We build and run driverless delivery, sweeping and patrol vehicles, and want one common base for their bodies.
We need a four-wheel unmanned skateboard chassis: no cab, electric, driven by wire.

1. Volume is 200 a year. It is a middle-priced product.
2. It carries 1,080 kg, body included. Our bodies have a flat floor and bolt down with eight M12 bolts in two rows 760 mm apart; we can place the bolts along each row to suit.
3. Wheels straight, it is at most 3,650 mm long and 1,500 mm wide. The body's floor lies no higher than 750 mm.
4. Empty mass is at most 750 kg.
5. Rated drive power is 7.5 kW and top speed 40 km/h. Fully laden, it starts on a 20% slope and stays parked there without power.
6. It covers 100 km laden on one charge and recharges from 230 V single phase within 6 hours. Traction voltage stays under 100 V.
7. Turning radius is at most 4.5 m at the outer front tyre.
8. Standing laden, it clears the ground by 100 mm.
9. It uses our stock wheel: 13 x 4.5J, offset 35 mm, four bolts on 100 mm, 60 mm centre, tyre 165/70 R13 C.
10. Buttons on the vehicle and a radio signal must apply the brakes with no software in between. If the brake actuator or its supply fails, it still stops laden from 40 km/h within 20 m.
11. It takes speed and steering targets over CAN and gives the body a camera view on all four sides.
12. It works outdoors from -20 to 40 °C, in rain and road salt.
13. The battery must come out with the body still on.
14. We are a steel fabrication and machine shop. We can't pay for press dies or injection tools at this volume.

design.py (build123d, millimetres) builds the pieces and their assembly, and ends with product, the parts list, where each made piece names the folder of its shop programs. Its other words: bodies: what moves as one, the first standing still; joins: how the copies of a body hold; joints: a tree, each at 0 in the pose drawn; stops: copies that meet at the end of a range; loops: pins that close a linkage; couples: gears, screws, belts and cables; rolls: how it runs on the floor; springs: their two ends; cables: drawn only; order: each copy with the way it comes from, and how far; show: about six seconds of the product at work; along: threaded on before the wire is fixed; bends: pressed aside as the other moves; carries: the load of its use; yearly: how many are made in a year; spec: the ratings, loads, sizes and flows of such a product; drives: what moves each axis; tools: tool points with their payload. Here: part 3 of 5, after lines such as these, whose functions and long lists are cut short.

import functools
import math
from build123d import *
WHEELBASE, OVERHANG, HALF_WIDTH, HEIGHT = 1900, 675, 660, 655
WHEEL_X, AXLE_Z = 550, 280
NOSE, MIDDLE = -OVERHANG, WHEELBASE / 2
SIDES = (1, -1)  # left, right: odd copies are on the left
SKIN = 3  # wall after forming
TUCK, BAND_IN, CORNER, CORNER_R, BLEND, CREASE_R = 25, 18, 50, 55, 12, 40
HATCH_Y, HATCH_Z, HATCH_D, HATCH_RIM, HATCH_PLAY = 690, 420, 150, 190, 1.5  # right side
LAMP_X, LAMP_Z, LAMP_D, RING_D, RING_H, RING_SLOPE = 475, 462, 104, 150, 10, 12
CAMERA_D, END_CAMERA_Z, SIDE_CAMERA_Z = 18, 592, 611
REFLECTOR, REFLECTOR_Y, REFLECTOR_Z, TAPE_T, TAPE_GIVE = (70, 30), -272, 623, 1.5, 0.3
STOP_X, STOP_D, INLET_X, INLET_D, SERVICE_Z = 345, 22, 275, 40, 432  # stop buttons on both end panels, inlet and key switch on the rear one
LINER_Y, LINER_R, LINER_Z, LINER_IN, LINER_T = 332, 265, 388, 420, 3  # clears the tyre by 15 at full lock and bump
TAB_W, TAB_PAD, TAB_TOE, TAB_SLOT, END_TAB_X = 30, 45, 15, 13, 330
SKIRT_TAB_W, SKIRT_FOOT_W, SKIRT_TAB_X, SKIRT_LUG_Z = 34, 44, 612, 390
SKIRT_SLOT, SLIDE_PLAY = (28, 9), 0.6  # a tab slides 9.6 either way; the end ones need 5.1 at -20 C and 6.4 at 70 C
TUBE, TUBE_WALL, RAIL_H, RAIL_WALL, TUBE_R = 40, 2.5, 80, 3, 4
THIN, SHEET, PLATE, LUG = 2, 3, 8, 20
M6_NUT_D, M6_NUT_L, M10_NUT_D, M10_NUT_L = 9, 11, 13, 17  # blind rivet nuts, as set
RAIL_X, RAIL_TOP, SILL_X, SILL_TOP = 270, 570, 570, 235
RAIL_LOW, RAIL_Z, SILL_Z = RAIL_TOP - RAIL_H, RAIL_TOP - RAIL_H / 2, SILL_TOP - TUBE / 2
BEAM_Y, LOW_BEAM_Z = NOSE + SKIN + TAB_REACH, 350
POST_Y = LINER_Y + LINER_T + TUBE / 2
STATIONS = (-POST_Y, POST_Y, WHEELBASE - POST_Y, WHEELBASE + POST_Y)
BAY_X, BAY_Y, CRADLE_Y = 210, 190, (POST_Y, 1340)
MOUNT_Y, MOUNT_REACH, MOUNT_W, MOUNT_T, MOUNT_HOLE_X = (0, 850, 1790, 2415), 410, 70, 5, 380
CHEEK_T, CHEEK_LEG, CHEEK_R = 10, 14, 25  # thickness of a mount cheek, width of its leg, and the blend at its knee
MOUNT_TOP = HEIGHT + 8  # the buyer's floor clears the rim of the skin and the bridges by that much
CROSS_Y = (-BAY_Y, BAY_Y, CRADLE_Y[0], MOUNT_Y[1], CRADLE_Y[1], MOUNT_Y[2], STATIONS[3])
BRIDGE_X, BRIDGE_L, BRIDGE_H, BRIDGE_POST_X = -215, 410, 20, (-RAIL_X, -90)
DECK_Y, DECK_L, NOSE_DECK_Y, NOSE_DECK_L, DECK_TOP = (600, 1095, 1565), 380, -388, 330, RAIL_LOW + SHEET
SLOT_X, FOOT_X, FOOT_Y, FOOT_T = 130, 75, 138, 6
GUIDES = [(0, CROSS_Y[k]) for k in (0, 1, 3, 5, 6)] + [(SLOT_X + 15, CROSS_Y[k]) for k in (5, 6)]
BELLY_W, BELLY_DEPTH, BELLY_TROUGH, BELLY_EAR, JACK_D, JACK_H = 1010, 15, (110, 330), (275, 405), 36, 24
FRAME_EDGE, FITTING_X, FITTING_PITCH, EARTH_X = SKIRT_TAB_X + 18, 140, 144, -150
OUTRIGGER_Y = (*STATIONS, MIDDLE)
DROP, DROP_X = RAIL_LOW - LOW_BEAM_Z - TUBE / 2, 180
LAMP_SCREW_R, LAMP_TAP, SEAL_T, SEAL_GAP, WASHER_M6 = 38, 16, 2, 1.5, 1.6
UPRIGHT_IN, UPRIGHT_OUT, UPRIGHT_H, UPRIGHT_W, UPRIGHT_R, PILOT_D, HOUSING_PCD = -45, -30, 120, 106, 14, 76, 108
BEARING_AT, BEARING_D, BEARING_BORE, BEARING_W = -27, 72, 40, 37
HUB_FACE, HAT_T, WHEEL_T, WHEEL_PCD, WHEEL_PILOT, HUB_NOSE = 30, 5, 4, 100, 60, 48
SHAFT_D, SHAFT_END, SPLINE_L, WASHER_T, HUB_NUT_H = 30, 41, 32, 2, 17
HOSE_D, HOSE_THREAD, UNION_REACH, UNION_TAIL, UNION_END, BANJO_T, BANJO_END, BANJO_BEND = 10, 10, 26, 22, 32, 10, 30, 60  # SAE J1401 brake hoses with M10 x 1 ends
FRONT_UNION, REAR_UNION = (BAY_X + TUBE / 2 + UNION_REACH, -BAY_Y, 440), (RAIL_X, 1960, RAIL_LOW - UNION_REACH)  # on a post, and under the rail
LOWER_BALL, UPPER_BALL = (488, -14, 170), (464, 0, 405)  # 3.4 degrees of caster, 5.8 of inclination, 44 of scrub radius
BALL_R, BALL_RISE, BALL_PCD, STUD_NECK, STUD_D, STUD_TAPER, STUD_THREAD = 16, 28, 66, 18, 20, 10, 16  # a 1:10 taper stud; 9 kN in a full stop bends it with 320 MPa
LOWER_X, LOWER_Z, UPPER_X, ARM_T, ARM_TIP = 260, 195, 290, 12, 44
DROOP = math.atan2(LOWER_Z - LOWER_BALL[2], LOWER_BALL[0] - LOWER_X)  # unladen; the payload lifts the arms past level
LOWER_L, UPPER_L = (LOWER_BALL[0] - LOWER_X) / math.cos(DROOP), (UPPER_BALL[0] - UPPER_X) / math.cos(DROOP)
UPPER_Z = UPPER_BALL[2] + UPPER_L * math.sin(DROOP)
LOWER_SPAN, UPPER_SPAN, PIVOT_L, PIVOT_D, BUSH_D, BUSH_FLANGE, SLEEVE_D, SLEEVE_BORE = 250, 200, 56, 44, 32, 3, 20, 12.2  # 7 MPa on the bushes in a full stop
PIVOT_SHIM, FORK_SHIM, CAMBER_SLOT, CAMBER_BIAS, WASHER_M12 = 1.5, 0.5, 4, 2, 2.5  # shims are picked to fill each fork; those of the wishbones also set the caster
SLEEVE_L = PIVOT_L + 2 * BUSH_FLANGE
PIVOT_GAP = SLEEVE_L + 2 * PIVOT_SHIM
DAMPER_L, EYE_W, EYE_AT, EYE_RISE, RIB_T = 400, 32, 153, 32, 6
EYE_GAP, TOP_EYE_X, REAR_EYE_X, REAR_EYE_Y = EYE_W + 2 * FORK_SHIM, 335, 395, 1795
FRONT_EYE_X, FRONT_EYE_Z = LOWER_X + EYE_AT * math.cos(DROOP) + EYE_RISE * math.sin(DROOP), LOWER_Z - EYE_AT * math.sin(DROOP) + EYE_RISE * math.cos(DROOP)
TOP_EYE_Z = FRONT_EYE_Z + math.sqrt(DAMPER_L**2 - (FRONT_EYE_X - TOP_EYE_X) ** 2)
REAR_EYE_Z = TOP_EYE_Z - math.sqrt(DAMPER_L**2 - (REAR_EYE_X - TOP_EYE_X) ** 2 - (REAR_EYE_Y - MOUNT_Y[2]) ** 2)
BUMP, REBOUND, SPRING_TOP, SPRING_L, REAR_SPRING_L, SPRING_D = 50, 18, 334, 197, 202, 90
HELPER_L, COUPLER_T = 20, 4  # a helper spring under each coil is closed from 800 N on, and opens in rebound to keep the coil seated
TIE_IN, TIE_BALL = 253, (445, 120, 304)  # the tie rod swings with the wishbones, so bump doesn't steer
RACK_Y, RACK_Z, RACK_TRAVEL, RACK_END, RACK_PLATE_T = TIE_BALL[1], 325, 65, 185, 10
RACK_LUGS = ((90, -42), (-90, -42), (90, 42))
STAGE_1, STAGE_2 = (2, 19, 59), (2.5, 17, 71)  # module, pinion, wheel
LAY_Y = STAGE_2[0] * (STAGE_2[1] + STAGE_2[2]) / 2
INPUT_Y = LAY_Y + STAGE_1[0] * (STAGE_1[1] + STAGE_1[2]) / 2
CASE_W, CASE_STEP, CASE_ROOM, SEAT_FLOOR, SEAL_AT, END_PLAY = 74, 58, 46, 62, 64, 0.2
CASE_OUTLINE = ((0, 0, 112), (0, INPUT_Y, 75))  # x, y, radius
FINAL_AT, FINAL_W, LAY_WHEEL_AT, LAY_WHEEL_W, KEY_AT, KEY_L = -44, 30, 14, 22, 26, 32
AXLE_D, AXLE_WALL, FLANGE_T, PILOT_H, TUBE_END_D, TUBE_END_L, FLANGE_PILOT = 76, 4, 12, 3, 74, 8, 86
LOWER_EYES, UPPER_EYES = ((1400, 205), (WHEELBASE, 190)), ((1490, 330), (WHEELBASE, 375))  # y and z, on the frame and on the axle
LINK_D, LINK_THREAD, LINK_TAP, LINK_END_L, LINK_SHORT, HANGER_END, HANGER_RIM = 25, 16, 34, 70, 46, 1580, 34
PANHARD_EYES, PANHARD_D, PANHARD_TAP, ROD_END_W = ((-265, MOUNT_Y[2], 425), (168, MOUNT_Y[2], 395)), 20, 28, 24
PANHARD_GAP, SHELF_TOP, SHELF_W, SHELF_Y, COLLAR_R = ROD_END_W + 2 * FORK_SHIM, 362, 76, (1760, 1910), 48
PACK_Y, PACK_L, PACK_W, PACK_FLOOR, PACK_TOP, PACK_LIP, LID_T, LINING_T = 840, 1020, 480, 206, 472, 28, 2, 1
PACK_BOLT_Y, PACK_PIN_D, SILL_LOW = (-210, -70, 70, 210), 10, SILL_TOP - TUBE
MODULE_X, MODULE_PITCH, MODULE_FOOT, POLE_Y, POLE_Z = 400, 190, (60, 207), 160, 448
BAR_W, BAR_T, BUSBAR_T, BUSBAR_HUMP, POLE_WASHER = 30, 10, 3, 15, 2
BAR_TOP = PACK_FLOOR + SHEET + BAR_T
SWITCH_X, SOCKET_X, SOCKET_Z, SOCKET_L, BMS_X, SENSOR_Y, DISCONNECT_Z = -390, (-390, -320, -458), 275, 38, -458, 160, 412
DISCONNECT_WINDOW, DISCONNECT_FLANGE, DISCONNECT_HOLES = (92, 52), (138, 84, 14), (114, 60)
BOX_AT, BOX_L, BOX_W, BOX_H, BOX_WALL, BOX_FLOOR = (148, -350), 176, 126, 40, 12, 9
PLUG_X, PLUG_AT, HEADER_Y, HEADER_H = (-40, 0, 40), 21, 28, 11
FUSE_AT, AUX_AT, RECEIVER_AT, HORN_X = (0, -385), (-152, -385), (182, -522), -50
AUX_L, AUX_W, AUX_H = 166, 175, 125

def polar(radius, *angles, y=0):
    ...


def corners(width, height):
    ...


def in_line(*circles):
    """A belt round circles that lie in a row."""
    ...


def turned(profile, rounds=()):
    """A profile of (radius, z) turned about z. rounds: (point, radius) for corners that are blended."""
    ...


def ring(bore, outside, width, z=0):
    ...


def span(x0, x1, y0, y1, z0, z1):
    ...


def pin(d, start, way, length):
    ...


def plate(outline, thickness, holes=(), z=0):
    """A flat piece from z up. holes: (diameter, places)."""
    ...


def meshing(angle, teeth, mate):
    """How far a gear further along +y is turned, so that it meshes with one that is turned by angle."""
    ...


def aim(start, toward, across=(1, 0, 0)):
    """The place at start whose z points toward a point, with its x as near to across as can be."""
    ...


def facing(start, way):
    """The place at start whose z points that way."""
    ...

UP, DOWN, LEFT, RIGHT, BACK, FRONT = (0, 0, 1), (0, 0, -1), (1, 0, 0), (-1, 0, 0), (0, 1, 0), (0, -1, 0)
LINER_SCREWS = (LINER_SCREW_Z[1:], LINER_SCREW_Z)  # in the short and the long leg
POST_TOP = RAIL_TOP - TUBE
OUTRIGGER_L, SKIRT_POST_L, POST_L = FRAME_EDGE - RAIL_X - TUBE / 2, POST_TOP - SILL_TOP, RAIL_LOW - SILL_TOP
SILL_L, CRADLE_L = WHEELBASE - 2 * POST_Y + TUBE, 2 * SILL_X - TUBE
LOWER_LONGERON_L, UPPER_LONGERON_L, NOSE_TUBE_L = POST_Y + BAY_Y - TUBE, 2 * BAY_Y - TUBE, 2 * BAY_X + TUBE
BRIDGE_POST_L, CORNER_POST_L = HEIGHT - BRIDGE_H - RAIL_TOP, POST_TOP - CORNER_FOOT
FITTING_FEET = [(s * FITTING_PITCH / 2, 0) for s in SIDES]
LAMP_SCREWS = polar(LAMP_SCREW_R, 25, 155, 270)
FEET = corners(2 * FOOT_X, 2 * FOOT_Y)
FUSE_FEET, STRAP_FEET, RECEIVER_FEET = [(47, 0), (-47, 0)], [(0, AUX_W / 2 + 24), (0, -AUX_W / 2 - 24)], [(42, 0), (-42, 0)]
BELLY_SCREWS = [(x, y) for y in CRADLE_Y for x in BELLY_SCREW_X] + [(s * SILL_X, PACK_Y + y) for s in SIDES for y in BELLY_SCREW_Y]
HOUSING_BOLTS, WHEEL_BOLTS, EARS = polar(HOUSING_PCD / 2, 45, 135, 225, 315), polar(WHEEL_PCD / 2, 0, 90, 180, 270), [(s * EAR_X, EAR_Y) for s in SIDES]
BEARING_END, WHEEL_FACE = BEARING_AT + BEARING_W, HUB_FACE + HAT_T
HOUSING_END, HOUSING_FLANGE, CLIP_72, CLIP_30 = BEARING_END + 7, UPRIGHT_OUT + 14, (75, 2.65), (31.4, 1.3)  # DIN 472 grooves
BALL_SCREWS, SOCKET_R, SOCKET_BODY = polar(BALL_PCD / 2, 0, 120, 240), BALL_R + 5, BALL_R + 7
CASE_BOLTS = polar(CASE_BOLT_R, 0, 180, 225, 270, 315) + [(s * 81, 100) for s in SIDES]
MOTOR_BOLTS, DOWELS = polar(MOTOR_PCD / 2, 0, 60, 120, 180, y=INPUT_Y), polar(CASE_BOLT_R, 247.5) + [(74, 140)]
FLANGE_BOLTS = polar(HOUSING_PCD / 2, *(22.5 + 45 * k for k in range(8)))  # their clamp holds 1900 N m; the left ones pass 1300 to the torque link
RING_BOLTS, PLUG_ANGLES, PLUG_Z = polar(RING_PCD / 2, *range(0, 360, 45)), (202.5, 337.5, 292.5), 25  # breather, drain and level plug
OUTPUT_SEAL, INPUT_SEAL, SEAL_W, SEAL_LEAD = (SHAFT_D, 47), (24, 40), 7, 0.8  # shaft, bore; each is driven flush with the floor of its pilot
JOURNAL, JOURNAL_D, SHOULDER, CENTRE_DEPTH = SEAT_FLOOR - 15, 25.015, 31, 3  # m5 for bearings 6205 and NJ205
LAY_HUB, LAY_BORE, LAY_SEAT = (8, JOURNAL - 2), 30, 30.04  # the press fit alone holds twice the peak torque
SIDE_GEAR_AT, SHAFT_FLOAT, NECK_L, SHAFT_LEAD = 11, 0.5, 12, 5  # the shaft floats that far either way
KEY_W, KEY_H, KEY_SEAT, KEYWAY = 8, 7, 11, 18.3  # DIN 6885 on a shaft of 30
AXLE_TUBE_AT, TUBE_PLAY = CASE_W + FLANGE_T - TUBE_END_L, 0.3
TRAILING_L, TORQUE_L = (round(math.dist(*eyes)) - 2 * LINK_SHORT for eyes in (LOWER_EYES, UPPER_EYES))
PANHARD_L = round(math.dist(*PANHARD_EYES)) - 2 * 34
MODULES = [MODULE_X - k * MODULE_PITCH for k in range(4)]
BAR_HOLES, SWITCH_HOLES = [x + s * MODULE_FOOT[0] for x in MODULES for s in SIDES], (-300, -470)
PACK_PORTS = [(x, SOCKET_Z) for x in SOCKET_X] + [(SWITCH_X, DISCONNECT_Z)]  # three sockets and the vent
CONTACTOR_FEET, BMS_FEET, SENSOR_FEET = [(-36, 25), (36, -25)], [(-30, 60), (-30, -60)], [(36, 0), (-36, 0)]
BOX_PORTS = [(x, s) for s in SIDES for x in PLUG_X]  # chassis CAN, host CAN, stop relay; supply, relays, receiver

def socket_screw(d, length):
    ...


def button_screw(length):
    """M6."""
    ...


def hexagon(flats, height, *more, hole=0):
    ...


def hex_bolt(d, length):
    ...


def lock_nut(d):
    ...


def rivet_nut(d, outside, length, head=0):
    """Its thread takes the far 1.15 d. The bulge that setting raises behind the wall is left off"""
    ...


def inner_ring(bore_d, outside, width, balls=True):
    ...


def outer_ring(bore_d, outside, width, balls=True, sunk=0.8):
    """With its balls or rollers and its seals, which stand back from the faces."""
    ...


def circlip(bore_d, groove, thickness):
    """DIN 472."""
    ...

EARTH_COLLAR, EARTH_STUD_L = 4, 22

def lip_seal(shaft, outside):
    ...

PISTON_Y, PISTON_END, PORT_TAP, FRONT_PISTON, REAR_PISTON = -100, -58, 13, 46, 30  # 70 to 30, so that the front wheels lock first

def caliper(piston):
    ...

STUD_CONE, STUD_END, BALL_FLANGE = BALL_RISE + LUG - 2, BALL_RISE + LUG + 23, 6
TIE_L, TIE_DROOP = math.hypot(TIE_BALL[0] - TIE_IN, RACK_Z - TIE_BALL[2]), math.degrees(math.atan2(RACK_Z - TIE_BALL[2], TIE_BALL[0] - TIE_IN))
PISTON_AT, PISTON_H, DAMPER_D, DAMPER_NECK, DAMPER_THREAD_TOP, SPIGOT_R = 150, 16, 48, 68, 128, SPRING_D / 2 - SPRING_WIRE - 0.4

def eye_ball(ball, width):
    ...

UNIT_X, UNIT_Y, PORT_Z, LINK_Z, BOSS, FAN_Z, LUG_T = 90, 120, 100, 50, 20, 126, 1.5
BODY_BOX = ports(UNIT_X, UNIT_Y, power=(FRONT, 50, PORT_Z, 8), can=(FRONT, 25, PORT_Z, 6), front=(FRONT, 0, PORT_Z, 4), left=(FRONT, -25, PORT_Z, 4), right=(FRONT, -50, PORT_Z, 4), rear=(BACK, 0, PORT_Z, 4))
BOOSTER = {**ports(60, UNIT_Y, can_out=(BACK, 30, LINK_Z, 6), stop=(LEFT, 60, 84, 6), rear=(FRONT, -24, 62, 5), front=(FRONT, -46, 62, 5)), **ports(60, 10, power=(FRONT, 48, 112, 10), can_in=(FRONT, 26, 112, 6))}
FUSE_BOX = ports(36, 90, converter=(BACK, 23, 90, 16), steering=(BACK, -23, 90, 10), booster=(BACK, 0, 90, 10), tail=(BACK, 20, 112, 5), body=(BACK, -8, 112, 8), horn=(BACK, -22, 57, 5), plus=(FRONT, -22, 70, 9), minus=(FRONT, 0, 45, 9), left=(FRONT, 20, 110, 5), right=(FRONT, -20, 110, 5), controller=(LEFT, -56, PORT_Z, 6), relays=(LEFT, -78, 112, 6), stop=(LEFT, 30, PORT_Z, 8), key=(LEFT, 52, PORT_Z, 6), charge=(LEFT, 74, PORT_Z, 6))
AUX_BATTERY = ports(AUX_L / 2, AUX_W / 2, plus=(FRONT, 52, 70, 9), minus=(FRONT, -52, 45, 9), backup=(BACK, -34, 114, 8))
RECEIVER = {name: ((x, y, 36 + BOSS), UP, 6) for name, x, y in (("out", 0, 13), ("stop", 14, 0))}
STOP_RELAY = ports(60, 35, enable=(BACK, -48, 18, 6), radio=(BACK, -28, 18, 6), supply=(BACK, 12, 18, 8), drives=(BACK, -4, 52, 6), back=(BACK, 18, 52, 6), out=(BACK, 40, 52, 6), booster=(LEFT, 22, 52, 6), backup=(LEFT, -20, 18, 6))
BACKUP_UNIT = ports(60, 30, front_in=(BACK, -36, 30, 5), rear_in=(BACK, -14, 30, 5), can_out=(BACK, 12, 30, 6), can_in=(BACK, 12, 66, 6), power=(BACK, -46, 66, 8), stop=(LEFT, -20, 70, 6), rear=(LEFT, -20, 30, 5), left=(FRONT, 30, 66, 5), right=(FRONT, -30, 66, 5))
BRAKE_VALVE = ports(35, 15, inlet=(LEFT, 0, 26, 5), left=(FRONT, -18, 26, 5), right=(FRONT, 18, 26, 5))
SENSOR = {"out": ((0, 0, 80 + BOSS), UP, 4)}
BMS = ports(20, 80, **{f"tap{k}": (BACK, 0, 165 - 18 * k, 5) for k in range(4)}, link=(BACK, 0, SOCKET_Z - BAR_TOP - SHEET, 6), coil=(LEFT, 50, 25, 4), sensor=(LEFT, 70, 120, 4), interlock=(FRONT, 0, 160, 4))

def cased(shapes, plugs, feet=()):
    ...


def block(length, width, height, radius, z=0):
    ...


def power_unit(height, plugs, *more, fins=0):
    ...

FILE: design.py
def make_body_interface():
    """The buyer's body plugs into its top."""
    return power_unit(110, BODY_BOX, *[pin(d, (x, y, 108), UP, 20) for d, x, y in ((46, 40, -50), (36, -40, -50), (24, 40, 40), (24, -40, 40))])


def make_brake_booster():
    return cased([block(2 * UNIT_X, 2 * FOOT_Y + 24, FOOT_T, 10), span(-60, 60, -10, UNIT_Y, 0, 125), pin(76, (30, -100, 56), BACK, 92), pin(50, (-35, -UNIT_Y, 62), BACK, 112), *[pin(20, (-35, y, 62), UP, 38) for y in (-95, -50)]], BOOSTER, FEET)


def make_brake_reservoir():
    return cased([block(92, 96, 38, 12), pin(44, (0, 0, 36), UP, 12)], {})


def make_fuse_box():
    return cased([block(112, 30, FOOT_T, 6), block(72, 180, 124, 3)], FUSE_BOX, FUSE_FEET)


def make_aux_battery():
    return cased([block(AUX_L, AUX_W, AUX_H, 5)], AUX_BATTERY)


def make_receiver():
    return cased([block(102, 24, FOOT_T, 5), block(60, 44, 36, 5), pin(9, (-15, 0, 30), UP, 70)], RECEIVER, RECEIVER_FEET)


def make_stop_relay():
    return cased([block(FITTING_PITCH + 20, 24, FOOT_T, 5), block(120, 70, 70, 4)], STOP_RELAY, FITTING_FEET)


def make_backup_brake_unit():
    return cased([block(FITTING_PITCH + 20, 24, FOOT_T, 5), block(120, 60, 90, 4)], BACKUP_UNIT, FITTING_FEET)


def make_brake_valve():
    return cased([block(FITTING_PITCH + 20, 24, FOOT_T, 5), block(70, 30, 40, 4)], BRAKE_VALVE, FITTING_FEET)


def make_horn():
    """On its strap, which lies on z = 0."""
    return cased([Pos(0, 36) * block(24, 96, SHEET, 8), pin(80, (0, 75, 1), UP, 30), pin(14, (0, 75, 30), UP, 16)], {}, [(0, 0)])


def make_battery_module():
    """Six upright cells of 174 x 54 x 207, in a case 231 high. Its feet stand on z = 0; plus is at +y."""
    top = POLE_Z - BAR_TOP
    feet = [(s * MODULE_FOOT[0], t * MODULE_FOOT[1]) for s in SIDES for t in SIDES]
    with BuildPart() as p:
        add([span(-90, 90, -190, 190, -7, top - 5), span(-80, 80, -220, 220, 0, 8)])
        add([pin(24, (0, s * POLE_Y, top), DOWN, 6) for s in SIDES] + [span(-12, 12, -197, 197, 104, 178)])
        add([pin(9, (x, y, 0), UP, 8) for x, y in feet] + [pin(8, (0, s * POLE_Y, top), DOWN, 14) for s in SIDES], mode=Mode.SUBTRACT)
    return p.part


def make_cable_lug():
    with BuildPart() as p:
        add([span(-11, 22, -11, 11, 0, BUSBAR_T), pin(15, (16, 0, 7.5), LEFT, 28)])
        add([pin(8.4, (0, 0, 0), UP, BUSBAR_T)], mode=Mode.SUBTRACT)
    return p.part


def make_earth_lug():
    with BuildPart() as p:
        add([span(-8, 16, -8, 8, 0, LUG_T), pin(7, (12, 0, 3.6), LEFT, 12)])
        Hole(4.2)
    return p.part


def make_current_sensor():
    """The minus lead passes through its window."""
    case = cased([block(90, 20, FOOT_T, 5), block(50, 20, 80, 3)], SENSOR, SENSOR_FEET)
    with BuildPart() as p:
        add(case)
        add(pin(22, (0, -10, SOCKET_Z - BAR_TOP - SHEET), BACK, 20), mode=Mode.SUBTRACT)
    return p.part


def make_contactor():
    poles = [pin(22, (0, s * 48, SOCKET_Z - BAR_TOP - SHEET), (0, -s, 0), 25) for s in SIDES]
    return cased([block(90, 68, FOOT_T, 8), pin(66, (0, 0, 0), UP, 75), *poles], {}, CONTACTOR_FEET)


def make_battery_manager():
    return cased([Pos(-15, 0) * block(50, 140, FOOT_T, 5), block(40, 160, 180, 3)], BMS, BMS_FEET)


def panel_part(thread, inside, *outside):
    """Goes through a hole in a wall, whose face is z = 0. outside: steps (diameter, height) above its seal."""
    heights = [SEAL_GAP + sum(h for _, h in outside[:k]) for k in range(len(outside) + 1)]
    return turned([(0, -inside), (thread / 2, -inside), (thread / 2, SEAL_GAP), *[(d / 2, z) for (d, _), low, high in zip(outside, heights, heights[1:]) for z in (low, high)], (0, heights[-1])])


def panel_seal(thread, outside):
    return ring(thread - 0.2, outside, SEAL_T, (SEAL_GAP - SEAL_T) / 2)


COLLAR, DISCONNECT_DEPTH, DISCONNECT_TAP, FUSE_CAP = (96, 56, 18), 48, 12, (104, 64, 62)
DISCONNECT_PORTS = {name: ((x, 0, -DISCONNECT_DEPTH - BOSS), DOWN, d) for name, x, d in (("contactor", -30, 14), ("modules", 2, 14), ("interlock", 32, 4))}


def make_service_disconnect():
    """Its flange lies on the outside of the case, z = 0, with a moulded-in seal round window and screws; these come from inside, into blind inserts. y points down."""
    flange = DISCONNECT_FLANGE[2]
    case = cased([block(*DISCONNECT_FLANGE, 8), block(*COLLAR, 8, flange), block(*DISCONNECT_WINDOW, DISCONNECT_DEPTH, 6, -DISCONNECT_DEPTH)], DISCONNECT_PORTS)
    with BuildPart() as p:
        add(case)
        add([pin(6, (x, y, 0), UP, DISCONNECT_TAP) for x, y in corners(*DISCONNECT_HOLES)], mode=Mode.SUBTRACT)
    return p.part


def make_service_plug():
    """Its cap holds the main fuse, 90 long, and covers the socket's collar. Its lever opens the interlock in a first stage and the power contacts in a second; the lever is drawn latched, as one with the cap"""
    length, width, height = FUSE_CAP
    low, top = DISCONNECT_FLANGE[2] + 2, DISCONNECT_FLANGE[2] + 2 + height
    arm, room = in_line((0, low + 16, 11), (30, top + 6, 7)), block(COLLAR[0] + 0.4, COLLAR[1] + 0.4, COLLAR[2], 8.2, DISCONNECT_FLANGE[2])
    shapes = [block(length, width, height, 12, low), pin(14, (30, -width / 2, top + 6), BACK, width), *[Plane.XZ.offset(s * (width / 2 + 1)).location * plate(arm, 4, z=-2) for s in SIDES]]
    with BuildPart() as p:
        add(shapes)
        add(room, mode=Mode.SUBTRACT)
    return p.part


HATCH_THREAD, HATCH_DEPTH = HATCH_D - 8, 16


def make_hatch_frame():
    """Its rim lies on the skirt's face, z = 0."""
    return turned([(HATCH_THREAD / 2, -HATCH_DEPTH), (HATCH_D / 2, -HATCH_DEPTH), (HATCH_D / 2, 0), (HATCH_RIM / 2, 0), (HATCH_RIM / 2 - 2, 3), (HATCH_D / 2 + 3, 3), (HATCH_D / 2 + 3, 1), (HATCH_THREAD / 2, 1)])


def make_hatch_lid():
    """A dish with a bar to turn it by."""
    r = HATCH_THREAD / 2
    return cased([turned([(0, 2 - HATCH_DEPTH), (r, 2 - HATCH_DEPTH), (r, 1), (r + 6, 1), (r + 6, 3), (r - 6, 3), (r - 6, 5 - HATCH_DEPTH), (0, 5 - HATCH_DEPTH)]), span(2 - r, r - 2, -4, 4, 4 - HATCH_DEPTH, 3)], {})


def make_camera():
    body = panel_part(CAMERA_D, 32, (23, 1.5))
    with BuildPart() as p:
        add(body)
        with Locations((0, 0, -4)):
            Sphere(8.5, arc_size1=0)
    return p.part


LAMP_DEPTH = BEAM_Y - TUBE / 2 - SHEET - NOSE + RING_H
LENS_Y, LENS_D = 24, 40


def make_lamp():
    """Its back is z = 0; a bar parts its two lenses."""
    body = turned([(0, -18), (10, -18), (10, 0), (45, 0), (LAMP_D / 2, 30), (LAMP_D / 2, LAMP_DEPTH), (LAMP_D / 2 - 3, LAMP_DEPTH), (LAMP_D / 2 - 7, LAMP_DEPTH - 8), (0, LAMP_DEPTH - 8)])
    with BuildPart() as p:
        add([body, span(-47, 47, -3.5, 3.5, LAMP_DEPTH - 9, LAMP_DEPTH - 1)])
        add([pin(5, (x, y, 0), UP, LAMP_TAP) for x, y in LAMP_SCREWS], mode=Mode.SUBTRACT)
    return p.part


def make_lamp_lens():
    return turned([(0, 0), (LENS_D / 2, 0), (LENS_D / 2, 3), (LENS_D / 2 - 5, 7), (0, 8)])


# ---- Places
def each(places, local):
    return [place * (Pos(*spot) if isinstance(spot, tuple) else spot) for place in places for spot in local]


def at_z(points, z):
    return [(x, y, z) for x, y in points]


def under(points, z):
    """Screws that point up, with their heads under z."""
    return [Pos(x, y, z) * Rot(180, 0, 0) for x, y in points]


def both_ends(z):
    """On the two ends of something that lies along z, each facing outward."""
    return [Pos(0, 0, z), *under([(0, 0)], -z)]


def frame_at(origin, x_dir, z_dir):
    return Location(Plane(origin=origin, x_dir=x_dir, z_dir=z_dir))


def on_axle(places):
    """For plates that stand square on the rear axle, at these x."""
    return [frame_at((x, WHEELBASE, AXLE_Z), BACK, LEFT) for x in places]


ALONG, STANDING = Rot(0, 0, 90), Rot(0, -90, 0)
ENDS = [Location(), Pos(0, WHEELBASE, 0) * Rot(0, 0, 180)]  # front, rear
TURN = {1: Location(), -1: Rot(0, 0, 180)}
MOUNTS = [Pos(0, y, 0) * TURN[s] for y in MOUNT_Y for s in SIDES]
AWAY = (-1, 1, -1, 1)  # from the nearest wheel, at each station
CORNERS = [Pos(s * WHEEL_X, y, AXLE_Z) * Rot(0, 90 * s, 0) * Rot(0, 0, spin) for y, spin in ((0, 0), (WHEELBASE, 180)) for s in SIDES]
PIVOTS = [Pos(s * x, 0, z) * TURN[s] for x, z in ((LOWER_X, LOWER_Z), (UPPER_X, UPPER_Z)) for s in SIDES]  # lower, then upper
PIVOT_POINTS, ARMS = [tuple(place.position) for place in PIVOTS], each(PIVOTS, [Rot(0, math.degrees(DROOP), 0)])
PIVOT_SPANS, OVER = (LOWER_SPAN, LOWER_SPAN, UPPER_SPAN, UPPER_SPAN), Rot(180, 0, 0)
PIVOT_EYES = [facing((x, way * length / 2, z), (0, way, 0)) for (x, _, z), length in zip(PIVOT_POINTS, PIVOT_SPANS) for way in (-1, 1)]
PIVOT_TABS = [place * Pos(0, way * length / 2 + s * (PIVOT_GAP + PLATE) / 2, 0) * Rot(90, 0, 0) for place, length in zip(PIVOTS, PIVOT_SPANS) for way in SIDES for s in SIDES]
BALLS = [arm * Pos(LOWER_L, s * LOWER_BALL[1], 0) for arm, s in zip(ARMS, SIDES)] + each(ARMS[2:], [Pos(UPPER_L, 0, 0) * OVER])
STUDS = [facing(ball.position, way) for ball, way in zip(BALLS, (UP, UP, DOWN, DOWN))]
TIE_STUDS = [facing((s * TIE_BALL[0], *TIE_BALL[1:]), DOWN) for s in SIDES]
TIE_SOCKETS = [facing((s * TIE_IN, RACK_Y, RACK_Z), (s, 0, 0)) for s in SIDES]

TIE_RODS = [aim(socket.position, stud.position, DOWN) for socket, stud in zip(TIE_SOCKETS, TIE_STUDS)]
TIE_ENDS = each(TIE_RODS, [frame_at((0, 0, TIE_L), DOWN, LEFT)])
RACK = Pos(0, RACK_Y, RACK_Z)
LOW_EYES = [(s * FRONT_EYE_X, 0, FRONT_EYE_Z) for s in SIDES] + [(s * REAR_EYE_X, REAR_EYE_Y, REAR_EYE_Z) for s in SIDES]
TOP_EYES = [(s * TOP_EYE_X, y, TOP_EYE_Z) for y in MOUNT_Y[::2] for s in SIDES]
EYE_WAYS = (FRONT, FRONT, LEFT, RIGHT)
DAMPERS = [aim(low, top, across) for low, top, across in zip(LOW_EYES, TOP_EYES, (LEFT, LEFT, BACK, BACK))]
SPRING_FEET = each(DAMPERS[:2], [(0, 0, SPRING_TOP - SPRING_L)]) + each(DAMPERS[2:], [(0, 0, SPRING_TOP - REAR_SPRING_L)])
SPRING_SEATS = each(SPRING_FEET, [(0, 0, -COUPLER_T - HELPER_L)])
LOW_EYE_AXES, TOP_EYE_AXES = [facing(p, way) for p, way in zip(LOW_EYES, EYE_WAYS)], [facing(p, FRONT) for p in TOP_EYES]
PANHARD_AXES = [frame_at(eye_at, way, FRONT) for eye_at, way in zip(PANHARD_EYES, (DOWN, UP))]
ROD_ENDS = [aim(*PANHARD_EYES, UP), aim(*PANHARD_EYES[::-1], UP)]
PANHARD = ROD_ENDS[0] * Pos(0, 0, math.dist(*PANHARD_EYES) / 2)
LINK_EYES = [[(s * RAIL_X, y, z) for y, z in eyes] for s, eyes in ((1, LOWER_EYES), (-1, LOWER_EYES), (1, UPPER_EYES))]  # left, right and torque link
LINK_ENDS = [aim(*eyes[::way], UP) for eyes in LINK_EYES for way in SIDES]
LINKS = [end * Pos(0, 0, math.dist(*eyes) / 2) for end, eyes in zip(LINK_ENDS[::2], LINK_EYES)]
LINK_AXES = [facing(p, (math.copysign(1, p[0]), 0, 0)) for eyes in LINK_EYES for p in eyes]
LINK_CHEEKS = [s * RAIL_X + t * (PANHARD_GAP + RIB_T) / 2 for s in SIDES for t in SIDES]
FORKS = [(axis, gap / 2, cheek) for axes, gap, cheek in ((LOW_EYE_AXES, EYE_GAP, RIB_T), (TOP_EYE_AXES, MOUNT_W, CHEEK_T), (PANHARD_AXES + LINK_AXES, PANHARD_GAP, RIB_T)) for axis in axes]
FORK_HEADS, FORK_WASHERS = ([axis * turn * Pos(0, 0, half + cheek) for axis, half, cheek in FORKS] for turn in (Location(), OVER))
FORK_NUTS = each(FORK_WASHERS, [(0, 0, WASHER_M12)])
HALVES = [Pos(0, WHEELBASE, AXLE_Z) * Rot(0, 90 * s, 0) for s in SIDES]
GEARS = HALVES[0]
LAY_ANGLE = meshing(0, STAGE_2[2], STAGE_2[1])
LAY, INPUT = GEARS * Pos(0, LAY_Y, 0) * Rot(0, 0, LAY_ANGLE), GEARS * Pos(0, INPUT_Y, 0) * Rot(0, 0, meshing(LAY_ANGLE, STAGE_1[2], STAGE_1[1]))
MOTOR = GEARS * Pos(0, INPUT_Y, CASE_W)
LAY_BEARINGS, INPUT_BEARINGS = (each([shaft], [(0, 0, JOURNAL), (0, 0, -SEAT_FLOOR)]) for shaft in (LAY, INPUT))
DIFF_BEARINGS = each(HALVES, [(0, 0, CASE_ROOM)])
PLUGS = [GEARS * facing((*polar(CASE_OUTLINE[0][2], a)[0], PLUG_Z), (*polar(1, a)[0], 0)) for a in PLUG_ANGLES]
PACK = Pos(0, PACK_Y, 0)
MODULE_PLACES = [Pos(x, PACK_Y, BAR_TOP) * Rot(0, 0, 180 * k) for k, x in enumerate(MODULES)]
SWITCH_Z, LUG_Z = BAR_TOP + SHEET, POLE_Z + 7.5
CONTACTOR, MANAGER, CURRENT_SENSOR = Pos(SWITCH_X, PACK_Y, SWITCH_Z), Pos(BMS_X, PACK_Y + 40, SWITCH_Z), Pos(SOCKET_X[1], PACK_Y + SENSOR_Y, SWITCH_Z)
*SOCKETS, PACK_VENT = [facing((x, PACK_Y + PACK_W / 2, z), BACK) for x, z in PACK_PORTS]
DISCONNECT, HATCH = frame_at((-PACK_L / 2 - SHEET, HATCH_Y, DISCONNECT_Z), BACK, RIGHT), facing((-HALF_WIDTH, HATCH_Y, HATCH_Z), RIGHT)
PACK_BOLTS = under([(s * SILL_X, PACK_Y + y) for s in SIDES for y in PACK_BOLT_Y], SILL_LOW)
POLES = [Pos(x, PACK_Y + s * POLE_Y, POLE_Z + BUSBAR_T) for x in MODULES for s in SIDES]
LUGS = [Pos(MODULES[0], PACK_Y - POLE_Y, POLE_Z) * Rot(0, 0, 90), Pos(MODULES[3], PACK_Y - POLE_Y, POLE_Z) * Rot(0, 0, 180)]
SLOTS = [Pos(s * SLOT_X, y, DECK_TOP) for y in DECK_Y for s in SIDES]  # converter, booster, distribution box, charger, inverter, body interface
BOX, FUSES, AUX, RADIO = (Pos(*spot, DECK_TOP) for spot in (BOX_AT, FUSE_AT, AUX_AT, RECEIVER_AT))
BOX_SOCKETS = [BOX * frame_at((x, s * BOX_W / 2, PLUG_AT), UP, (0, s, 0)) for x, s in BOX_PORTS]
HORN = frame_at((HORN_X, BEAM_Y + TUBE / 2, LOW_BEAM_Z), RIGHT, BACK)
LAMP_PLATES = each(ENDS, [frame_at((s * LAMP_X, BEAM_Y - TUBE / 2, LAMP_Z), LEFT, FRONT) for s in SIDES])
LAMPS = each(LAMP_PLATES, [(0, 0, SHEET)])
CAMERAS = each(ENDS, [facing((0, NOSE, END_CAMERA_Z), FRONT), facing((HALF_WIDTH, MIDDLE, SIDE_CAMERA_Z), LEFT)])  # front, left, rear, right
STOPS, (INLET, KEY_SWITCH) = (each(ENDS[1:], [facing((s * x, NOSE, z), FRONT) for s in SIDES]) for x, z in ((STOP_X, LAMP_Z), (INLET_X, SERVICE_Z)))
FRONT_STOPS = [facing((s * STOP_X, NOSE, LAMP_Z), FRONT) for s in SIDES]
RELAY, VALVE = (frame_at((FITTING_X, CROSS_Y[k] + TUBE / 2, RAIL_Z), RIGHT, BACK) for k in (1, 5))
BACKUP = frame_at((-FITTING_X, CROSS_Y[2] - TUBE / 2, RAIL_Z), LEFT, FRONT)
UNIONS = [frame_at((s * FRONT_UNION[0], *FRONT_UNION[1:]), (s, 0, 0), (0, -1, -1)) for s in SIDES] + [frame_at((s * REAR_UNION[0], *REAR_UNION[1:]), DOWN, (s, 0, 0)) for s in SIDES]
BANJOS = [Pos((corner * Pos(0, PISTON_Y, PISTON_END)).position) * Rot(turn, 0, 0) * frame_at((0, 0, 0), UP, (-s, 0, 0)) for corner, s, turn in zip(CORNERS, 2 * SIDES, (0, 0, -30, -30))]
REFLECTORS = [frame_at((s * (HALF_WIDTH - BAND_IN), REFLECTOR_Y, REFLECTOR_Z), BACK, (s, 0, 0)) for s in SIDES]
BEAMS = (BEAM_Y, WHEELBASE - BEAM_Y)
SKIN_TABS = each(ENDS, [frame_at((s * END_TAB_X, BEAM_Y, z), FRONT, way) for z, way in ((RAIL_TOP, UP), (LOW_BEAM_Z - TUBE / 2, DOWN)) for s in SIDES])
SKIRT_LUGS, SKIRT_NUTS = ([frame_at((s * SKIRT_TAB_X, y, z), (s, 0, 0), DOWN) for y, z in seats for s in SIDES] for seats in (
    [(y + away * (TUBE + SKIRT_FOOT_W) / 2, SKIRT_LUG_Z) for y, away in zip(STATIONS, AWAY)], [(y, POST_TOP) for y in OUTRIGGER_Y] + [(y, RAIL_LOW) for y in BEAMS]))
SKIRT_TABS = SKIRT_NUTS + SKIRT_LUGS
CLAMPED_TABS = [place for place in SKIRT_TABS if place.position.Y == MIDDLE]
SLIDING_TABS = [place for place in SKIRT_TABS if place.position.Y != MIDDLE]
TUBE_CAPS = (
    [facing((s * FRAME_EDGE, y, POST_TOP + TUBE / 2), (s, 0, 0)) for y in OUTRIGGER_Y for s in SIDES] + [facing((s * SILL_X, MIDDLE + way * SILL_L / 2, SILL_Z), (0, way, 0)) for way in SIDES for s in SIDES]
    + [facing((s * length / 2, y, z), (s, 0, 0)) for length, y, z in ((NOSE_TUBE_L, -BAY_Y, SILL_Z), *((CRADLE_L, y, LOW_BEAM_Z) for y in BEAMS)) for s in SIDES])
LINER_SCREW_PLACES = each(ENDS, [facing((s * SILL_X, way * LINER_Y, z), (0, -way, 0)) for s in SIDES for way, screws in zip((-1, 1), LINER_SCREWS) for z in screws])
BEHIND_SKIN, BEHIND_BACKING = (Pos(0, 0, -depth) * Rot(180, 0, 0) for depth in (SKIN, SKIN + THIN))
BACKINGS = each(ENDS[::-1], [frame_at((0, NOSE + SKIN + THIN / 2, 0), (s, 0, 0), (0, -s, 0)) for s in SIDES])  # rear, then front
EARTH = frame_at((EARTH_X, BEAMS[1] - TUBE / 2, RAIL_Z), DOWN, FRONT)
EARTH_LUG = EARTH * Pos(0, 0, EARTH_COLLAR)
BELLY_PLACES = under(BELLY_SCREWS, SILL_LOW)
UNIT_FEET = each(SLOTS, FEET) + each([FUSES], FUSE_FEET) + each([RADIO], RECEIVER_FEET) + each([RELAY, VALVE, BACKUP], FITTING_FEET)
STRAP_PLACES, SWITCH_FEET = each([AUX], STRAP_FEET), each([CONTACTOR], CONTACTOR_FEET) + each([MANAGER], BMS_FEET) + each([CURRENT_SENSOR], SENSOR_FEET)
FRAME_NUTS = SKIRT_NUTS + SKIN_TABS + each(LINER_SCREW_PLACES, [(0, 0, -LINER_T)]) + BELLY_PLACES + UNIT_FEET + STRAP_PLACES + [HORN]


if __name__ == "__main__":
    piece = {name[5:]: make() for name, make in list(globals().items()) if name.startswith("make_") and make.__module__ == __name__}

    def copies(shape, places):
        return [place * (piece[shape] if isinstance(shape, str) else shape) for place in places]

    m6x16, m6_button, m10x30, m12_nut, m12_washer = socket_screw(6, 16), button_screw(16), socket_screw(10, 30), lock_nut(12), ring(13, 24, WASHER_M12)
    assembly = Compound(children=[
        *copies("main_rail", [Pos(s * RAIL_X, MIDDLE, RAIL_Z) * ALONG for s in SIDES]),  # Main rail
        *copies("end_beam", each(ENDS, [(0, BEAM_Y, RAIL_Z)])),  # End beam
        *copies("cross_member", [Pos(0, y, RAIL_Z) * TURN[-1 if y == CROSS_Y[2] else 1] for y in CROSS_Y]),  # Cross member
        *copies("outrigger", [Pos(s * (FRAME_EDGE - OUTRIGGER_L / 2), y, RAIL_TOP - TUBE / 2) * TURN[s] for y in OUTRIGGER_Y for s in SIDES]),  # Outrigger
        *copies("skirt_post", [Pos(s * SILL_X, STATIONS[k], POST_TOP - SKIRT_POST_L / 2) * TURN[AWAY[k]] * STANDING for k in (1, 2) for s in SIDES]),  # Skirt post
        *copies("corner_post", [Pos(s * SILL_X, STATIONS[k], POST_TOP - CORNER_POST_L / 2) * TURN[AWAY[k]] * STANDING for k in (0, 3) for s in SIDES]),  # Corner post
        *copies("sill", [Pos(s * SILL_X, MIDDLE, SILL_Z) * ALONG for s in SIDES]),  # Sill
        *copies("cradle_member", [Pos(0, y, SILL_Z) for y in CRADLE_Y]),  # Cradle member
        *copies("frame_post", [Pos(s * x, y, SILL_TOP + POST_L / 2) * TURN[-s] * STANDING for x, y in ((BAY_X, -BAY_Y), (BAY_X, BAY_Y), (RAIL_X, CRADLE_Y[0]), (RAIL_X, CRADLE_Y[1])) for s in SIDES]),  # Frame post
        *copies("lower_longeron", [Pos(s * BAY_X, (POST_Y - BAY_Y) / 2, SILL_Z) * ALONG for s in SIDES]),  # Lower longeron
        *copies("upper_longeron", [Pos(s * BAY_X, 0, UPPER_Z) * ALONG for s in SIDES]),  # Upper longeron
        *copies("nose_tube", [Pos(0, -BAY_Y, SILL_Z)]),  # Nose tube
        *copies("link_hanger", [frame_at((x, 0, 0), BACK, LEFT) for x in LINK_CHEEKS]),  # Link hanger
        *copies("hose_bracket", UNIONS),  # Hose bracket
        *copies("low_beam", each(ENDS, [(0, BEAM_Y, LOW_BEAM_Z)])),  # Low beam
        *copies("drop_post", [Pos(s * DROP_X, y, RAIL_LOW - DROP / 2) * STANDING for y in BEAMS for s in SIDES]),  # Drop post
        *copies("tube_cap", TUBE_CAPS),  # Tube cap
        *copies("beam_cap", [frame_at((s * FRAME_EDGE, y, RAIL_Z), BACK, (s, 0, 0)) for y in BEAMS for s in SIDES]),  # Beam cap
        *copies("skirt_lug", SKIRT_LUGS),  # Skirt lug
        *copies("lamp_plate", LAMP_PLATES),  # Lamp plate
        *copies("mount_cheek", each(MOUNTS, [Pos(0, s * (MOUNT_W + CHEEK_T) / 2, 0) * Rot(90, 0, 0) for s in SIDES])),  # Mount cheek
        *copies("mount_plate", each(MOUNTS, [(0, 0, MOUNT_TOP - MOUNT_T)])),  # Mount plate
        *copies(plate(Rectangle(19, 19), 9.5, [(12, [(0, 0)])]), [facing((s * MOUNT_HOLE_X, y, MOUNT_TOP - MOUNT_T), DOWN) for y in MOUNT_Y for s in SIDES]),  # Weld nut
        *copies("bridge", [Pos(BRIDGE_X, y, HEIGHT - BRIDGE_H / 2) for y in CRADLE_Y]),  # Bridge
        *copies("bridge_post", [Pos(x, y, RAIL_TOP + BRIDGE_POST_L / 2) * STANDING for y in CRADLE_Y for x in BRIDGE_POST_X]),  # Bridge post
        *copies("deck", [Pos(0, y, RAIL_LOW) for y in DECK_Y]),  # Deck
        *copies("nose_deck", [Pos(0, NOSE_DECK_Y, RAIL_LOW)]),  # Nose deck
        *copies("lower_tab", PIVOT_TABS[:8]),  # Lower tab
        *copies("upper_tab", PIVOT_TABS[8:]),  # Upper tab
        *copies("panhard_ear", each(PANHARD_AXES[:1], [(0, 0, s * (PANHARD_GAP + RIB_T) / 2) for s in SIDES])),  # Panhard ear
        *copies("rack_plate", [frame_at((0, BAY_Y - TUBE / 2 + RACK_PLATE_T, RACK_Z), LEFT, FRONT)]),  # Rack plate
        *copies("jack_pad", [Pos(s * SILL_X, y, SILL_TOP - TUBE - JACK_H) for y in (POST_Y + 15, CRADLE_Y[1] + 50) for s in SIDES]),  # Jack pad
        *copies("cable_guide", [Pos(x, y, RAIL_TOP) * ALONG for x, y in GUIDES]),  # Cable guide
        *copies("pack_pin", under([(s * SILL_X, PACK_Y) for s in SIDES], SILL_LOW)),  # Pack pin
        *copies(rivet_nut(10, M10_NUT_D, M10_NUT_L), PACK_BOLTS),  # Large rivet nut
        *copies(rivet_nut(6, M6_NUT_D, M6_NUT_L), FRAME_NUTS + SWITCH_FEET),  # Rivet nut
        *copies("belly_plate", [Pos(0, 0, SILL_LOW)]),  # Belly plate
        *copies(ring(6.4, 18, WASHER_M6), each(BELLY_PLACES, [(0, 0, LID_T)])),  # Belly washer
        *copies(m6_button, each(BELLY_PLACES, [(0, 0, LID_T + WASHER_M6)])),  # Belly screw

        *copies("front_panel", ENDS[:1]),  # Front panel
        *copies("rear_panel", ENDS[1:]),  # Rear panel
        *copies("side_skirt", ENDS[:1]),  # Side skirt
        *copies("hatch_skirt", ENDS[1:]),  # Hatch skirt
        *copies("hatch_frame", [HATCH]),  # Hatch frame
        *copies("hatch_lid", [HATCH]),  # Hatch lid
        *copies("skin_tab", SKIN_TABS),  # Skin tab
        *copies(m6x16, each(SKIN_TABS, [(0, 0, SHEET)])),  # Skin screw
        *copies("skirt_tab", SKIRT_TABS),  # Skirt tab
        *copies("slide_bush", SLIDING_TABS),  # Slide bush
        *copies(ring(6.4, 18, WASHER_M6), each(CLAMPED_TABS, [(0, 0, SHEET)])),  # Skirt washer
        *copies(m6x16, each(SLIDING_TABS, [(0, 0, SHEET + SLIDE_PLAY + WASHER_M6)]) + each(CLAMPED_TABS, [(0, 0, SHEET + WASHER_M6)])),  # Skirt screw
        *copies("backing_plate", BACKINGS),  # Backing plate
        *copies("arch_liner", each(ENDS, [(0, 0, LINER_Z)])),  # Arch liner
        *copies("mirrored_arch_liner", each(ENDS, [(0, 0, LINER_Z)])),  # Mirrored arch liner
        *copies(ring(6.4, 18, WASHER_M6), LINER_SCREW_PLACES),  # Liner washer
        *copies(m6_button, each(LINER_SCREW_PLACES, [(0, 0, WASHER_M6)])),  # Liner screw
        *copies(block(*REFLECTOR, TAPE_T + TAPE_GIVE, 4, -TAPE_GIVE), REFLECTORS),  # Reflector tape
        *copies(block(*REFLECTOR, 3, 4, TAPE_T), REFLECTORS),  # Reflector
        *copies("lamp", LAMPS[:2]),  # Headlamp
        *copies("lamp", LAMPS[2:]),  # Tail lamp
        *copies("lamp_lens", each(LAMPS[:2], [(0, s * LENS_Y, LAMP_DEPTH - 8) for s in SIDES])),  # Headlamp lens
        *copies("lamp_lens", each(LAMPS[2:], [(0, s * LENS_Y, LAMP_DEPTH - 8) for s in SIDES])),  # Tail lamp lens
        *copies(socket_screw(5, 16), each(LAMP_PLATES, under(LAMP_SCREWS, 0))),  # Lamp screw
        *copies("camera", CAMERAS),  # Camera
        *copies(panel_seal(CAMERA_D, 23), CAMERAS),  # Camera seal
        *copies(hexagon(22, 4, hole=CAMERA_D), each(CAMERAS, [BEHIND_SKIN])),  # Camera nut
        *copies(panel_part(STOP_D, 55, (30, 6), (18, 8), (40, 12)), STOPS + FRONT_STOPS),  # Stop button
        *copies(panel_part(INLET_D, 55, (68, 5), (58, 14)), [INLET]),  # Charge inlet
        *copies(panel_part(INLET_D, 55, (58, 5), (36, 8)), [KEY_SWITCH]),  # Key switch
        *copies(panel_seal(STOP_D, 30), STOPS + SOCKETS + [PACK_VENT] + FRONT_STOPS),  # Panel seal
        *copies(panel_seal(INLET_D, 56), [INLET, KEY_SWITCH]),  # Large panel seal
        *copies(hexagon(28, 6, hole=STOP_D), each(STOPS, [BEHIND_BACKING]) + each(SOCKETS + [PACK_VENT], [BEHIND_SKIN]) + each(FRONT_STOPS, [BEHIND_BACKING])),  # Panel nut
        *copies(hexagon(48, 7, hole=INLET_D), each([INLET, KEY_SWITCH], [BEHIND_BACKING])),  # Large panel nut
        *copies("earth_stud", [EARTH]),  # Earth stud
        *copies("earth_lug", [EARTH_LUG]),  # Earth lug
        *copies(ring(8.7, 13.5, 2.5), [EARTH_LUG * Pos(0, 0, LUG_T)]),  # Earth washer
        *copies(hexagon(13, 6.8, hole=8), [EARTH_LUG * Pos(0, 0, LUG_T + 2.5)]),  # Earth nut

        *copies("bearing_housing", CORNERS),  # Bearing housing
        *copies(outer_ring(BEARING_BORE, BEARING_D, BEARING_W), each(CORNERS, [(0, 0, BEARING_AT)])),  # Wheel bearing outer
        *copies(inner_ring(BEARING_BORE, BEARING_D, BEARING_W), each(CORNERS, [(0, 0, BEARING_AT)])),  # Wheel bearing inner
        *copies(circlip(BEARING_D, CLIP_72[0], 2.5), each(CORNERS, [(0, 0, BEARING_END)])),  # Bearing circlip
        *copies("hub", CORNERS),  # Hub
        *copies("hub_nut", each(CORNERS, [(0, 0, BEARING_AT - HUB_NUT_H)])),  # Hub nut
        *copies(m10x30, each(CORNERS, under(HOUSING_BOLTS, UPRIGHT_IN))),  # Housing bolt
        *copies("brake_disc", CORNERS),  # Brake disc
        *copies(caliper(FRONT_PISTON), CORNERS[:2]),  # Front caliper
        *copies(caliper(REAR_PISTON), CORNERS[2:]),  # Rear caliper
        *copies(m10x30, each(CORNERS, under(EARS, UPRIGHT_IN))),  # Caliper bolt
        *copies("banjo", BANJOS),  # Banjo
        *copies(hexagon(14, 7, pin(HOSE_THREAD, (0, 0, 0), DOWN, 20)), each(BANJOS, [(0, 0, BANJO_T)])),  # Banjo bolt
        *copies("hose_union", UNIONS),  # Hose union
        *copies(hexagon(16, 5, hole=HOSE_THREAD), each(UNIONS, under([(0, 0)], -SHEET))),  # Union nut
        *copies("wheel", CORNERS),  # Wheel
        *copies("tyre", CORNERS),  # Tyre
        *copies("wheel_bolt", each(CORNERS, at_z(WHEEL_BOLTS, WHEEL_FACE + WHEEL_T))),  # Wheel bolt
        *copies("centre_cap", CORNERS),  # Centre cap

        *copies("knuckle", CORNERS[:1]),  # Knuckle
        *copies("mirrored_knuckle", CORNERS[1:2]),  # Mirrored knuckle
        *copies("lower_arm", [ARMS[0], ARMS[1] * OVER]),  # Lower arm
        *copies("upper_arm", ARMS[2:]),  # Upper arm
        *copies("arm_rib", each(ARMS[:2], [Pos(EYE_AT, s * (EYE_GAP + RIB_T) / 2, EYE_RISE) * Rot(90, 0, 0) for s in SIDES])),  # Arm rib
        *copies("pivot_tube", PIVOT_EYES),  # Pivot tube
        *copies("pivot_bush", each(PIVOT_EYES, both_ends(PIVOT_L / 2))),  # Pivot bush
        *copies("pivot_sleeve", PIVOT_EYES),  # Pivot sleeve
        *copies(ring(SLEEVE_BORE, PIVOT_D, PIVOT_SHIM), each(PIVOT_EYES, both_ends(SLEEVE_L / 2))),  # Pivot shim
        *copies(m12_washer, each(PIVOT_EYES, both_ends(PIVOT_GAP / 2 + PLATE))),  # Pivot washer
        *copies(hex_bolt(12, 110), each(PIVOT_EYES, both_ends(PIVOT_GAP / 2 + PLATE + WASHER_M12)[:1])),  # Pivot bolt
        *copies(m12_nut, each(PIVOT_EYES, both_ends(PIVOT_GAP / 2 + PLATE + WASHER_M12)[1:])),  # Pivot nut
        *copies("ball_joint", BALLS),  # Ball joint
        *copies("ball_stud", STUDS),  # Ball stud
        *copies("ball_boot", STUDS),  # Ball boot
        *copies(socket_screw(8, 16), each(BALLS, under(BALL_SCREWS, -ARM_T / 2 - BALL_FLANGE))),  # Ball joint screw
        *copies(lock_nut(STUD_THREAD), each(STUDS + TIE_STUDS, [(0, 0, BALL_RISE + LUG)])),  # Stud nut
        *copies("rack_housing", [RACK]),  # Rack housing
        *copies("rack_bar", [RACK]),  # Rack bar
        *copies(socket_screw(10, 40), [facing((x, BAY_Y - TUBE / 2 - 30, RACK_Z + z), FRONT) for x, z in RACK_LUGS]),  # Rack bolt
        *copies("bellows", [frame_at((0, RACK_Y, RACK_Z), DOWN, (s, 0, 0)) for s in SIDES]),  # Bellows
        *copies("tie_rod_socket", TIE_SOCKETS),  # Tie rod socket
        *copies("tie_rod", TIE_RODS),  # Tie rod
        *copies("tie_rod_end", TIE_ENDS),  # Tie rod end
        *copies("ball_stud", TIE_STUDS),  # Tie rod stud
        *copies("ball_boot", TIE_STUDS),  # Tie rod boot
        *copies(hexagon(18, 6, hole=12), each(TIE_RODS, [(0, 0, TIE_L - 81)]) + each([PANHARD], both_ends(PANHARD_L / 2)[::-1])),  # Jam nut

        *copies("damper_body", DAMPERS),  # Damper body
        *copies("damper_rod", [aim(low, top) for low, top in zip(LOW_EYES, TOP_EYES)]),  # Damper rod
        *copies(eye_ball(30, EYE_W), LOW_EYE_AXES),  # Lower eye ball
        *copies(eye_ball(30, MOUNT_W - 2 * FORK_SHIM), TOP_EYE_AXES),  # Upper eye ball
        *copies("coil_spring", SPRING_FEET[:2]),  # Coil spring
        *copies("rear_spring", SPRING_FEET[2:]),  # Rear spring
        *copies("spring_aid", each(DAMPERS, [(0, 0, SPRING_TOP)])),  # Spring aid
        *copies("spring_coupler", SPRING_FEET),  # Spring coupler
        *copies("helper_spring", SPRING_SEATS),  # Helper spring
        *copies("spring_seat", SPRING_SEATS),  # Spring seat
        *copies(ring(DAMPER_D, 68, 7), each(SPRING_SEATS, [(0, 0, -15)])),  # Seat lock ring
        *copies(ring(SLEEVE_BORE, 24, FORK_SHIM), [place for axis, half, _ in FORKS for place in each([axis], both_ends(half - FORK_SHIM))]),  # Fork shim
        *copies(m12_washer, FORK_WASHERS),  # Fork washer
        *copies(hex_bolt(12, 75), FORK_HEADS[:4]),  # Lower eye bolt
        *copies(m12_nut, FORK_NUTS[:4]),  # Lower eye nut
        *copies(hex_bolt(12, 120), FORK_HEADS[4:8]),  # Upper eye bolt
        *copies(m12_nut, FORK_NUTS[4:8]),  # Upper eye nut

        *copies("gear_case", HALVES[:1]),  # Gear case
        *copies("gear_cover", HALVES[1:]),  # Gear cover
        *copies(turned([(0, 0), (3.2, 0), (4, 0.8), (4, 19.2), (3.2, 20), (0, 20)]), each([GEARS], at_z(DOWELS, -10))),  # Dowel
        *copies(socket_screw(8, 80), each(HALVES[1:], at_z(CASE_BOLTS, CASE_STEP))),  # Case bolt
        *copies(socket_screw(8, 160), each(HALVES[1:], at_z(MOTOR_BOLTS, CASE_W))),  # Motor bolt
        *copies(hexagon(14, 6, pin(10, (0, 0, -12), UP, 13), pin(12, (0, 0, 5), UP, 12)), PLUGS[:1]),  # Breather
        *copies(hexagon(14, 6, pin(10, (0, 0, -12), UP, 13)), PLUGS[1:]),  # Drain plug
        *copies("input_shaft", [INPUT]),  # Input shaft
        *copies("layshaft", [LAY]),  # Layshaft
        *copies("lay_wheel", [LAY]),  # Lay wheel
        *copies("key", [LAY * frame_at((KEY_SEAT, 0, KEY_AT), UP, LEFT)]),  # Key
        *copies(ring(25.1, 33, 2), [LAY * Pos(0, 0, LAY_HUB[1])]),  # Spacer ring
        *copies("final_wheel", [GEARS]),  # Final wheel
        *copies(m10x30, each([GEARS], at_z(RING_BOLTS, FINAL_AT + FINAL_W + 10))),  # Ring bolt
        *copies("differential_case", [GEARS]),  # Differential case
        *copies("side_gear", HALVES),  # Side gear
        *copies(inner_ring(25, 52, 15), INPUT_BEARINGS),  # Input bearing inner
        *copies(outer_ring(25, 52, 15), INPUT_BEARINGS),  # Input bearing outer
        *copies(inner_ring(25, 52, 15, balls=False), LAY_BEARINGS),  # Lay bearing inner
        *copies(outer_ring(25, 52, 15, balls=False), LAY_BEARINGS),  # Lay bearing outer
        *copies(inner_ring(45, 75, 16), DIFF_BEARINGS),  # Differential bearing inner
        *copies(outer_ring(45, 75, 16), DIFF_BEARINGS),  # Differential bearing outer
        *copies(lip_seal(*OUTPUT_SEAL), each(HALVES, [(0, 0, SEAL_AT)])),  # Output seal
        *copies(lip_seal(*INPUT_SEAL), [GEARS * Pos(0, INPUT_Y, SEAL_AT)]),  # Input seal
        *copies("motor_stator", [MOTOR]),  # Motor stator
        *copies("motor_brake", [MOTOR]),  # Motor brake
        *copies("motor_rotor", [INPUT * Pos(0, 0, CASE_W)]),  # Motor rotor
        *copies("half_shaft", each(HALVES, [(0, 0, SIDE_GEAR_AT)])),  # Half shaft
        *copies(ring(22, 29.9, WASHER_T), each(CORNERS[2:], [(0, 0, SHAFT_END)])),  # Shaft washer
        *copies(circlip(30, CLIP_30[0], 1.2), each(CORNERS[2:], [(0, 0, SHAFT_END + WASHER_T)])),  # Shaft circlip
        *copies("axle_tube", each(HALVES, [(0, 0, AXLE_TUBE_AT)])),  # Axle tube
        *copies("case_flange", each(HALVES, [(0, 0, CASE_W)])),  # Case flange

        *copies(m10x30, each(HALVES, at_z(FLANGE_BOLTS, CASE_W + FLANGE_T))),  # Flange bolt
        *copies("axle_flange", CORNERS[2:]),  # Axle flange
        *copies("damper_tab", on_axle(s * (REAR_EYE_X + t * (EYE_GAP + RIB_T) / 2) for s in SIDES for t in SIDES)),  # Damper tab
        *copies("torque_tab", on_axle(LINK_CHEEKS[:2])),  # Torque tab
        *copies("link_tab", on_axle(LINK_CHEEKS[2:])),  # Link tab
        *copies("panhard_cheek", on_axle(PANHARD_EYES[1][0] + s * (SHELF_W - RIB_T) / 2 for s in SIDES)),  # Panhard cheek
        *copies("panhard_shelf", [Pos(PANHARD_EYES[1][0], sum(SHELF_Y) / 2, SHELF_TOP - PLATE)]),  # Panhard shelf
        *copies("panhard_tab", each(PANHARD_AXES[1:], [(0, 0, s * (PANHARD_GAP + RIB_T) / 2) for s in SIDES])),  # Panhard tab
        *copies("panhard_rod", [PANHARD]),  # Panhard rod
        *copies("rod_end", ROD_ENDS),  # Rod end
        *copies(eye_ball(22.2, ROD_END_W), PANHARD_AXES),  # Rod end ball
        *copies(hex_bolt(12, 65), FORK_HEADS[8:10]),  # Panhard bolt
        *copies(m12_nut, FORK_NUTS[8:10]),  # Panhard nut
        *copies("trailing_link", LINKS[:2]),  # Trailing link
        *copies("torque_link", LINKS[2:]),  # Torque link
        *copies("link_end", LINK_ENDS),  # Link end
        *copies(eye_ball(30, ROD_END_W), LINK_AXES),  # Link end ball
        *copies(hexagon(24, 8, hole=LINK_THREAD), each(LINKS[:2], both_ends(TRAILING_L / 2)[::-1]) + each(LINKS[2:], both_ends(TORQUE_L / 2)[::-1])),  # Link jam nut
        *copies(hex_bolt(12, 65), FORK_HEADS[10:]),  # Link bolt
        *copies(m12_nut, FORK_NUTS[10:]),  # Link nut

        *copies("battery_tub", [PACK]),  # Battery tub
        *copies("battery_end", [PACK]),  # Battery end
        *copies("disconnect_end", [PACK * TURN[-1]]),  # Disconnect end
        *copies("module_bar", [Pos(0, PACK_Y + s * MODULE_FOOT[1], BAR_TOP - BAR_T) for s in SIDES]),  # Module bar
        *copies("battery_module", MODULE_PLACES),  # Battery module
        *copies(socket_screw(8, 16), each(MODULE_PLACES, at_z(corners(2 * MODULE_FOOT[0], 2 * MODULE_FOOT[1]), 8))),  # Module screw
        *copies("busbar", [Pos(x - MODULE_PITCH / 2, PACK_Y + (-1) ** k * POLE_Y, POLE_Z) * ALONG for k, x in enumerate(MODULES[:3])]),  # Busbar
        *copies("cable_lug", LUGS),  # Cable lug
        *copies(ring(8.4, 18, POLE_WASHER), POLES),  # Pole washer
        *copies(hex_bolt(8, 16), each(POLES, [(0, 0, POLE_WASHER)])),  # Pole bolt
        *copies("switch_plate", [Pos(0, PACK_Y, BAR_TOP)]),  # Switch plate
        *copies(socket_screw(6, 10), [Pos(x, PACK_Y + s * MODULE_FOOT[1], SWITCH_Z) for s in SIDES for x in SWITCH_HOLES]),  # Switch plate screw
        *copies("contactor", [CONTACTOR]),  # Contactor
        *copies("battery_manager", [MANAGER]),  # Battery manager
        *copies("current_sensor", [CURRENT_SENSOR]),  # Current sensor
        *copies(m6x16, each(SWITCH_FEET, [(0, 0, FOOT_T)])),  # Switchgear screw
        *copies("service_disconnect", [DISCONNECT]),  # Service disconnect
        *copies("service_plug", [DISCONNECT]),  # Service plug
        *copies(socket_screw(6, 12), each([DISCONNECT], under(corners(*DISCONNECT_HOLES), -SHEET))),  # Disconnect screw
        *copies(panel_part(STOP_D, 26, (34, 5), (26, SOCKET_L - 5 - SEAL_GAP)), SOCKETS[:2]),  # Traction socket
        *copies(panel_part(STOP_D, 26, (32, 5), (22, SOCKET_L - 5 - SEAL_GAP)), SOCKETS[2:]),  # Signal socket
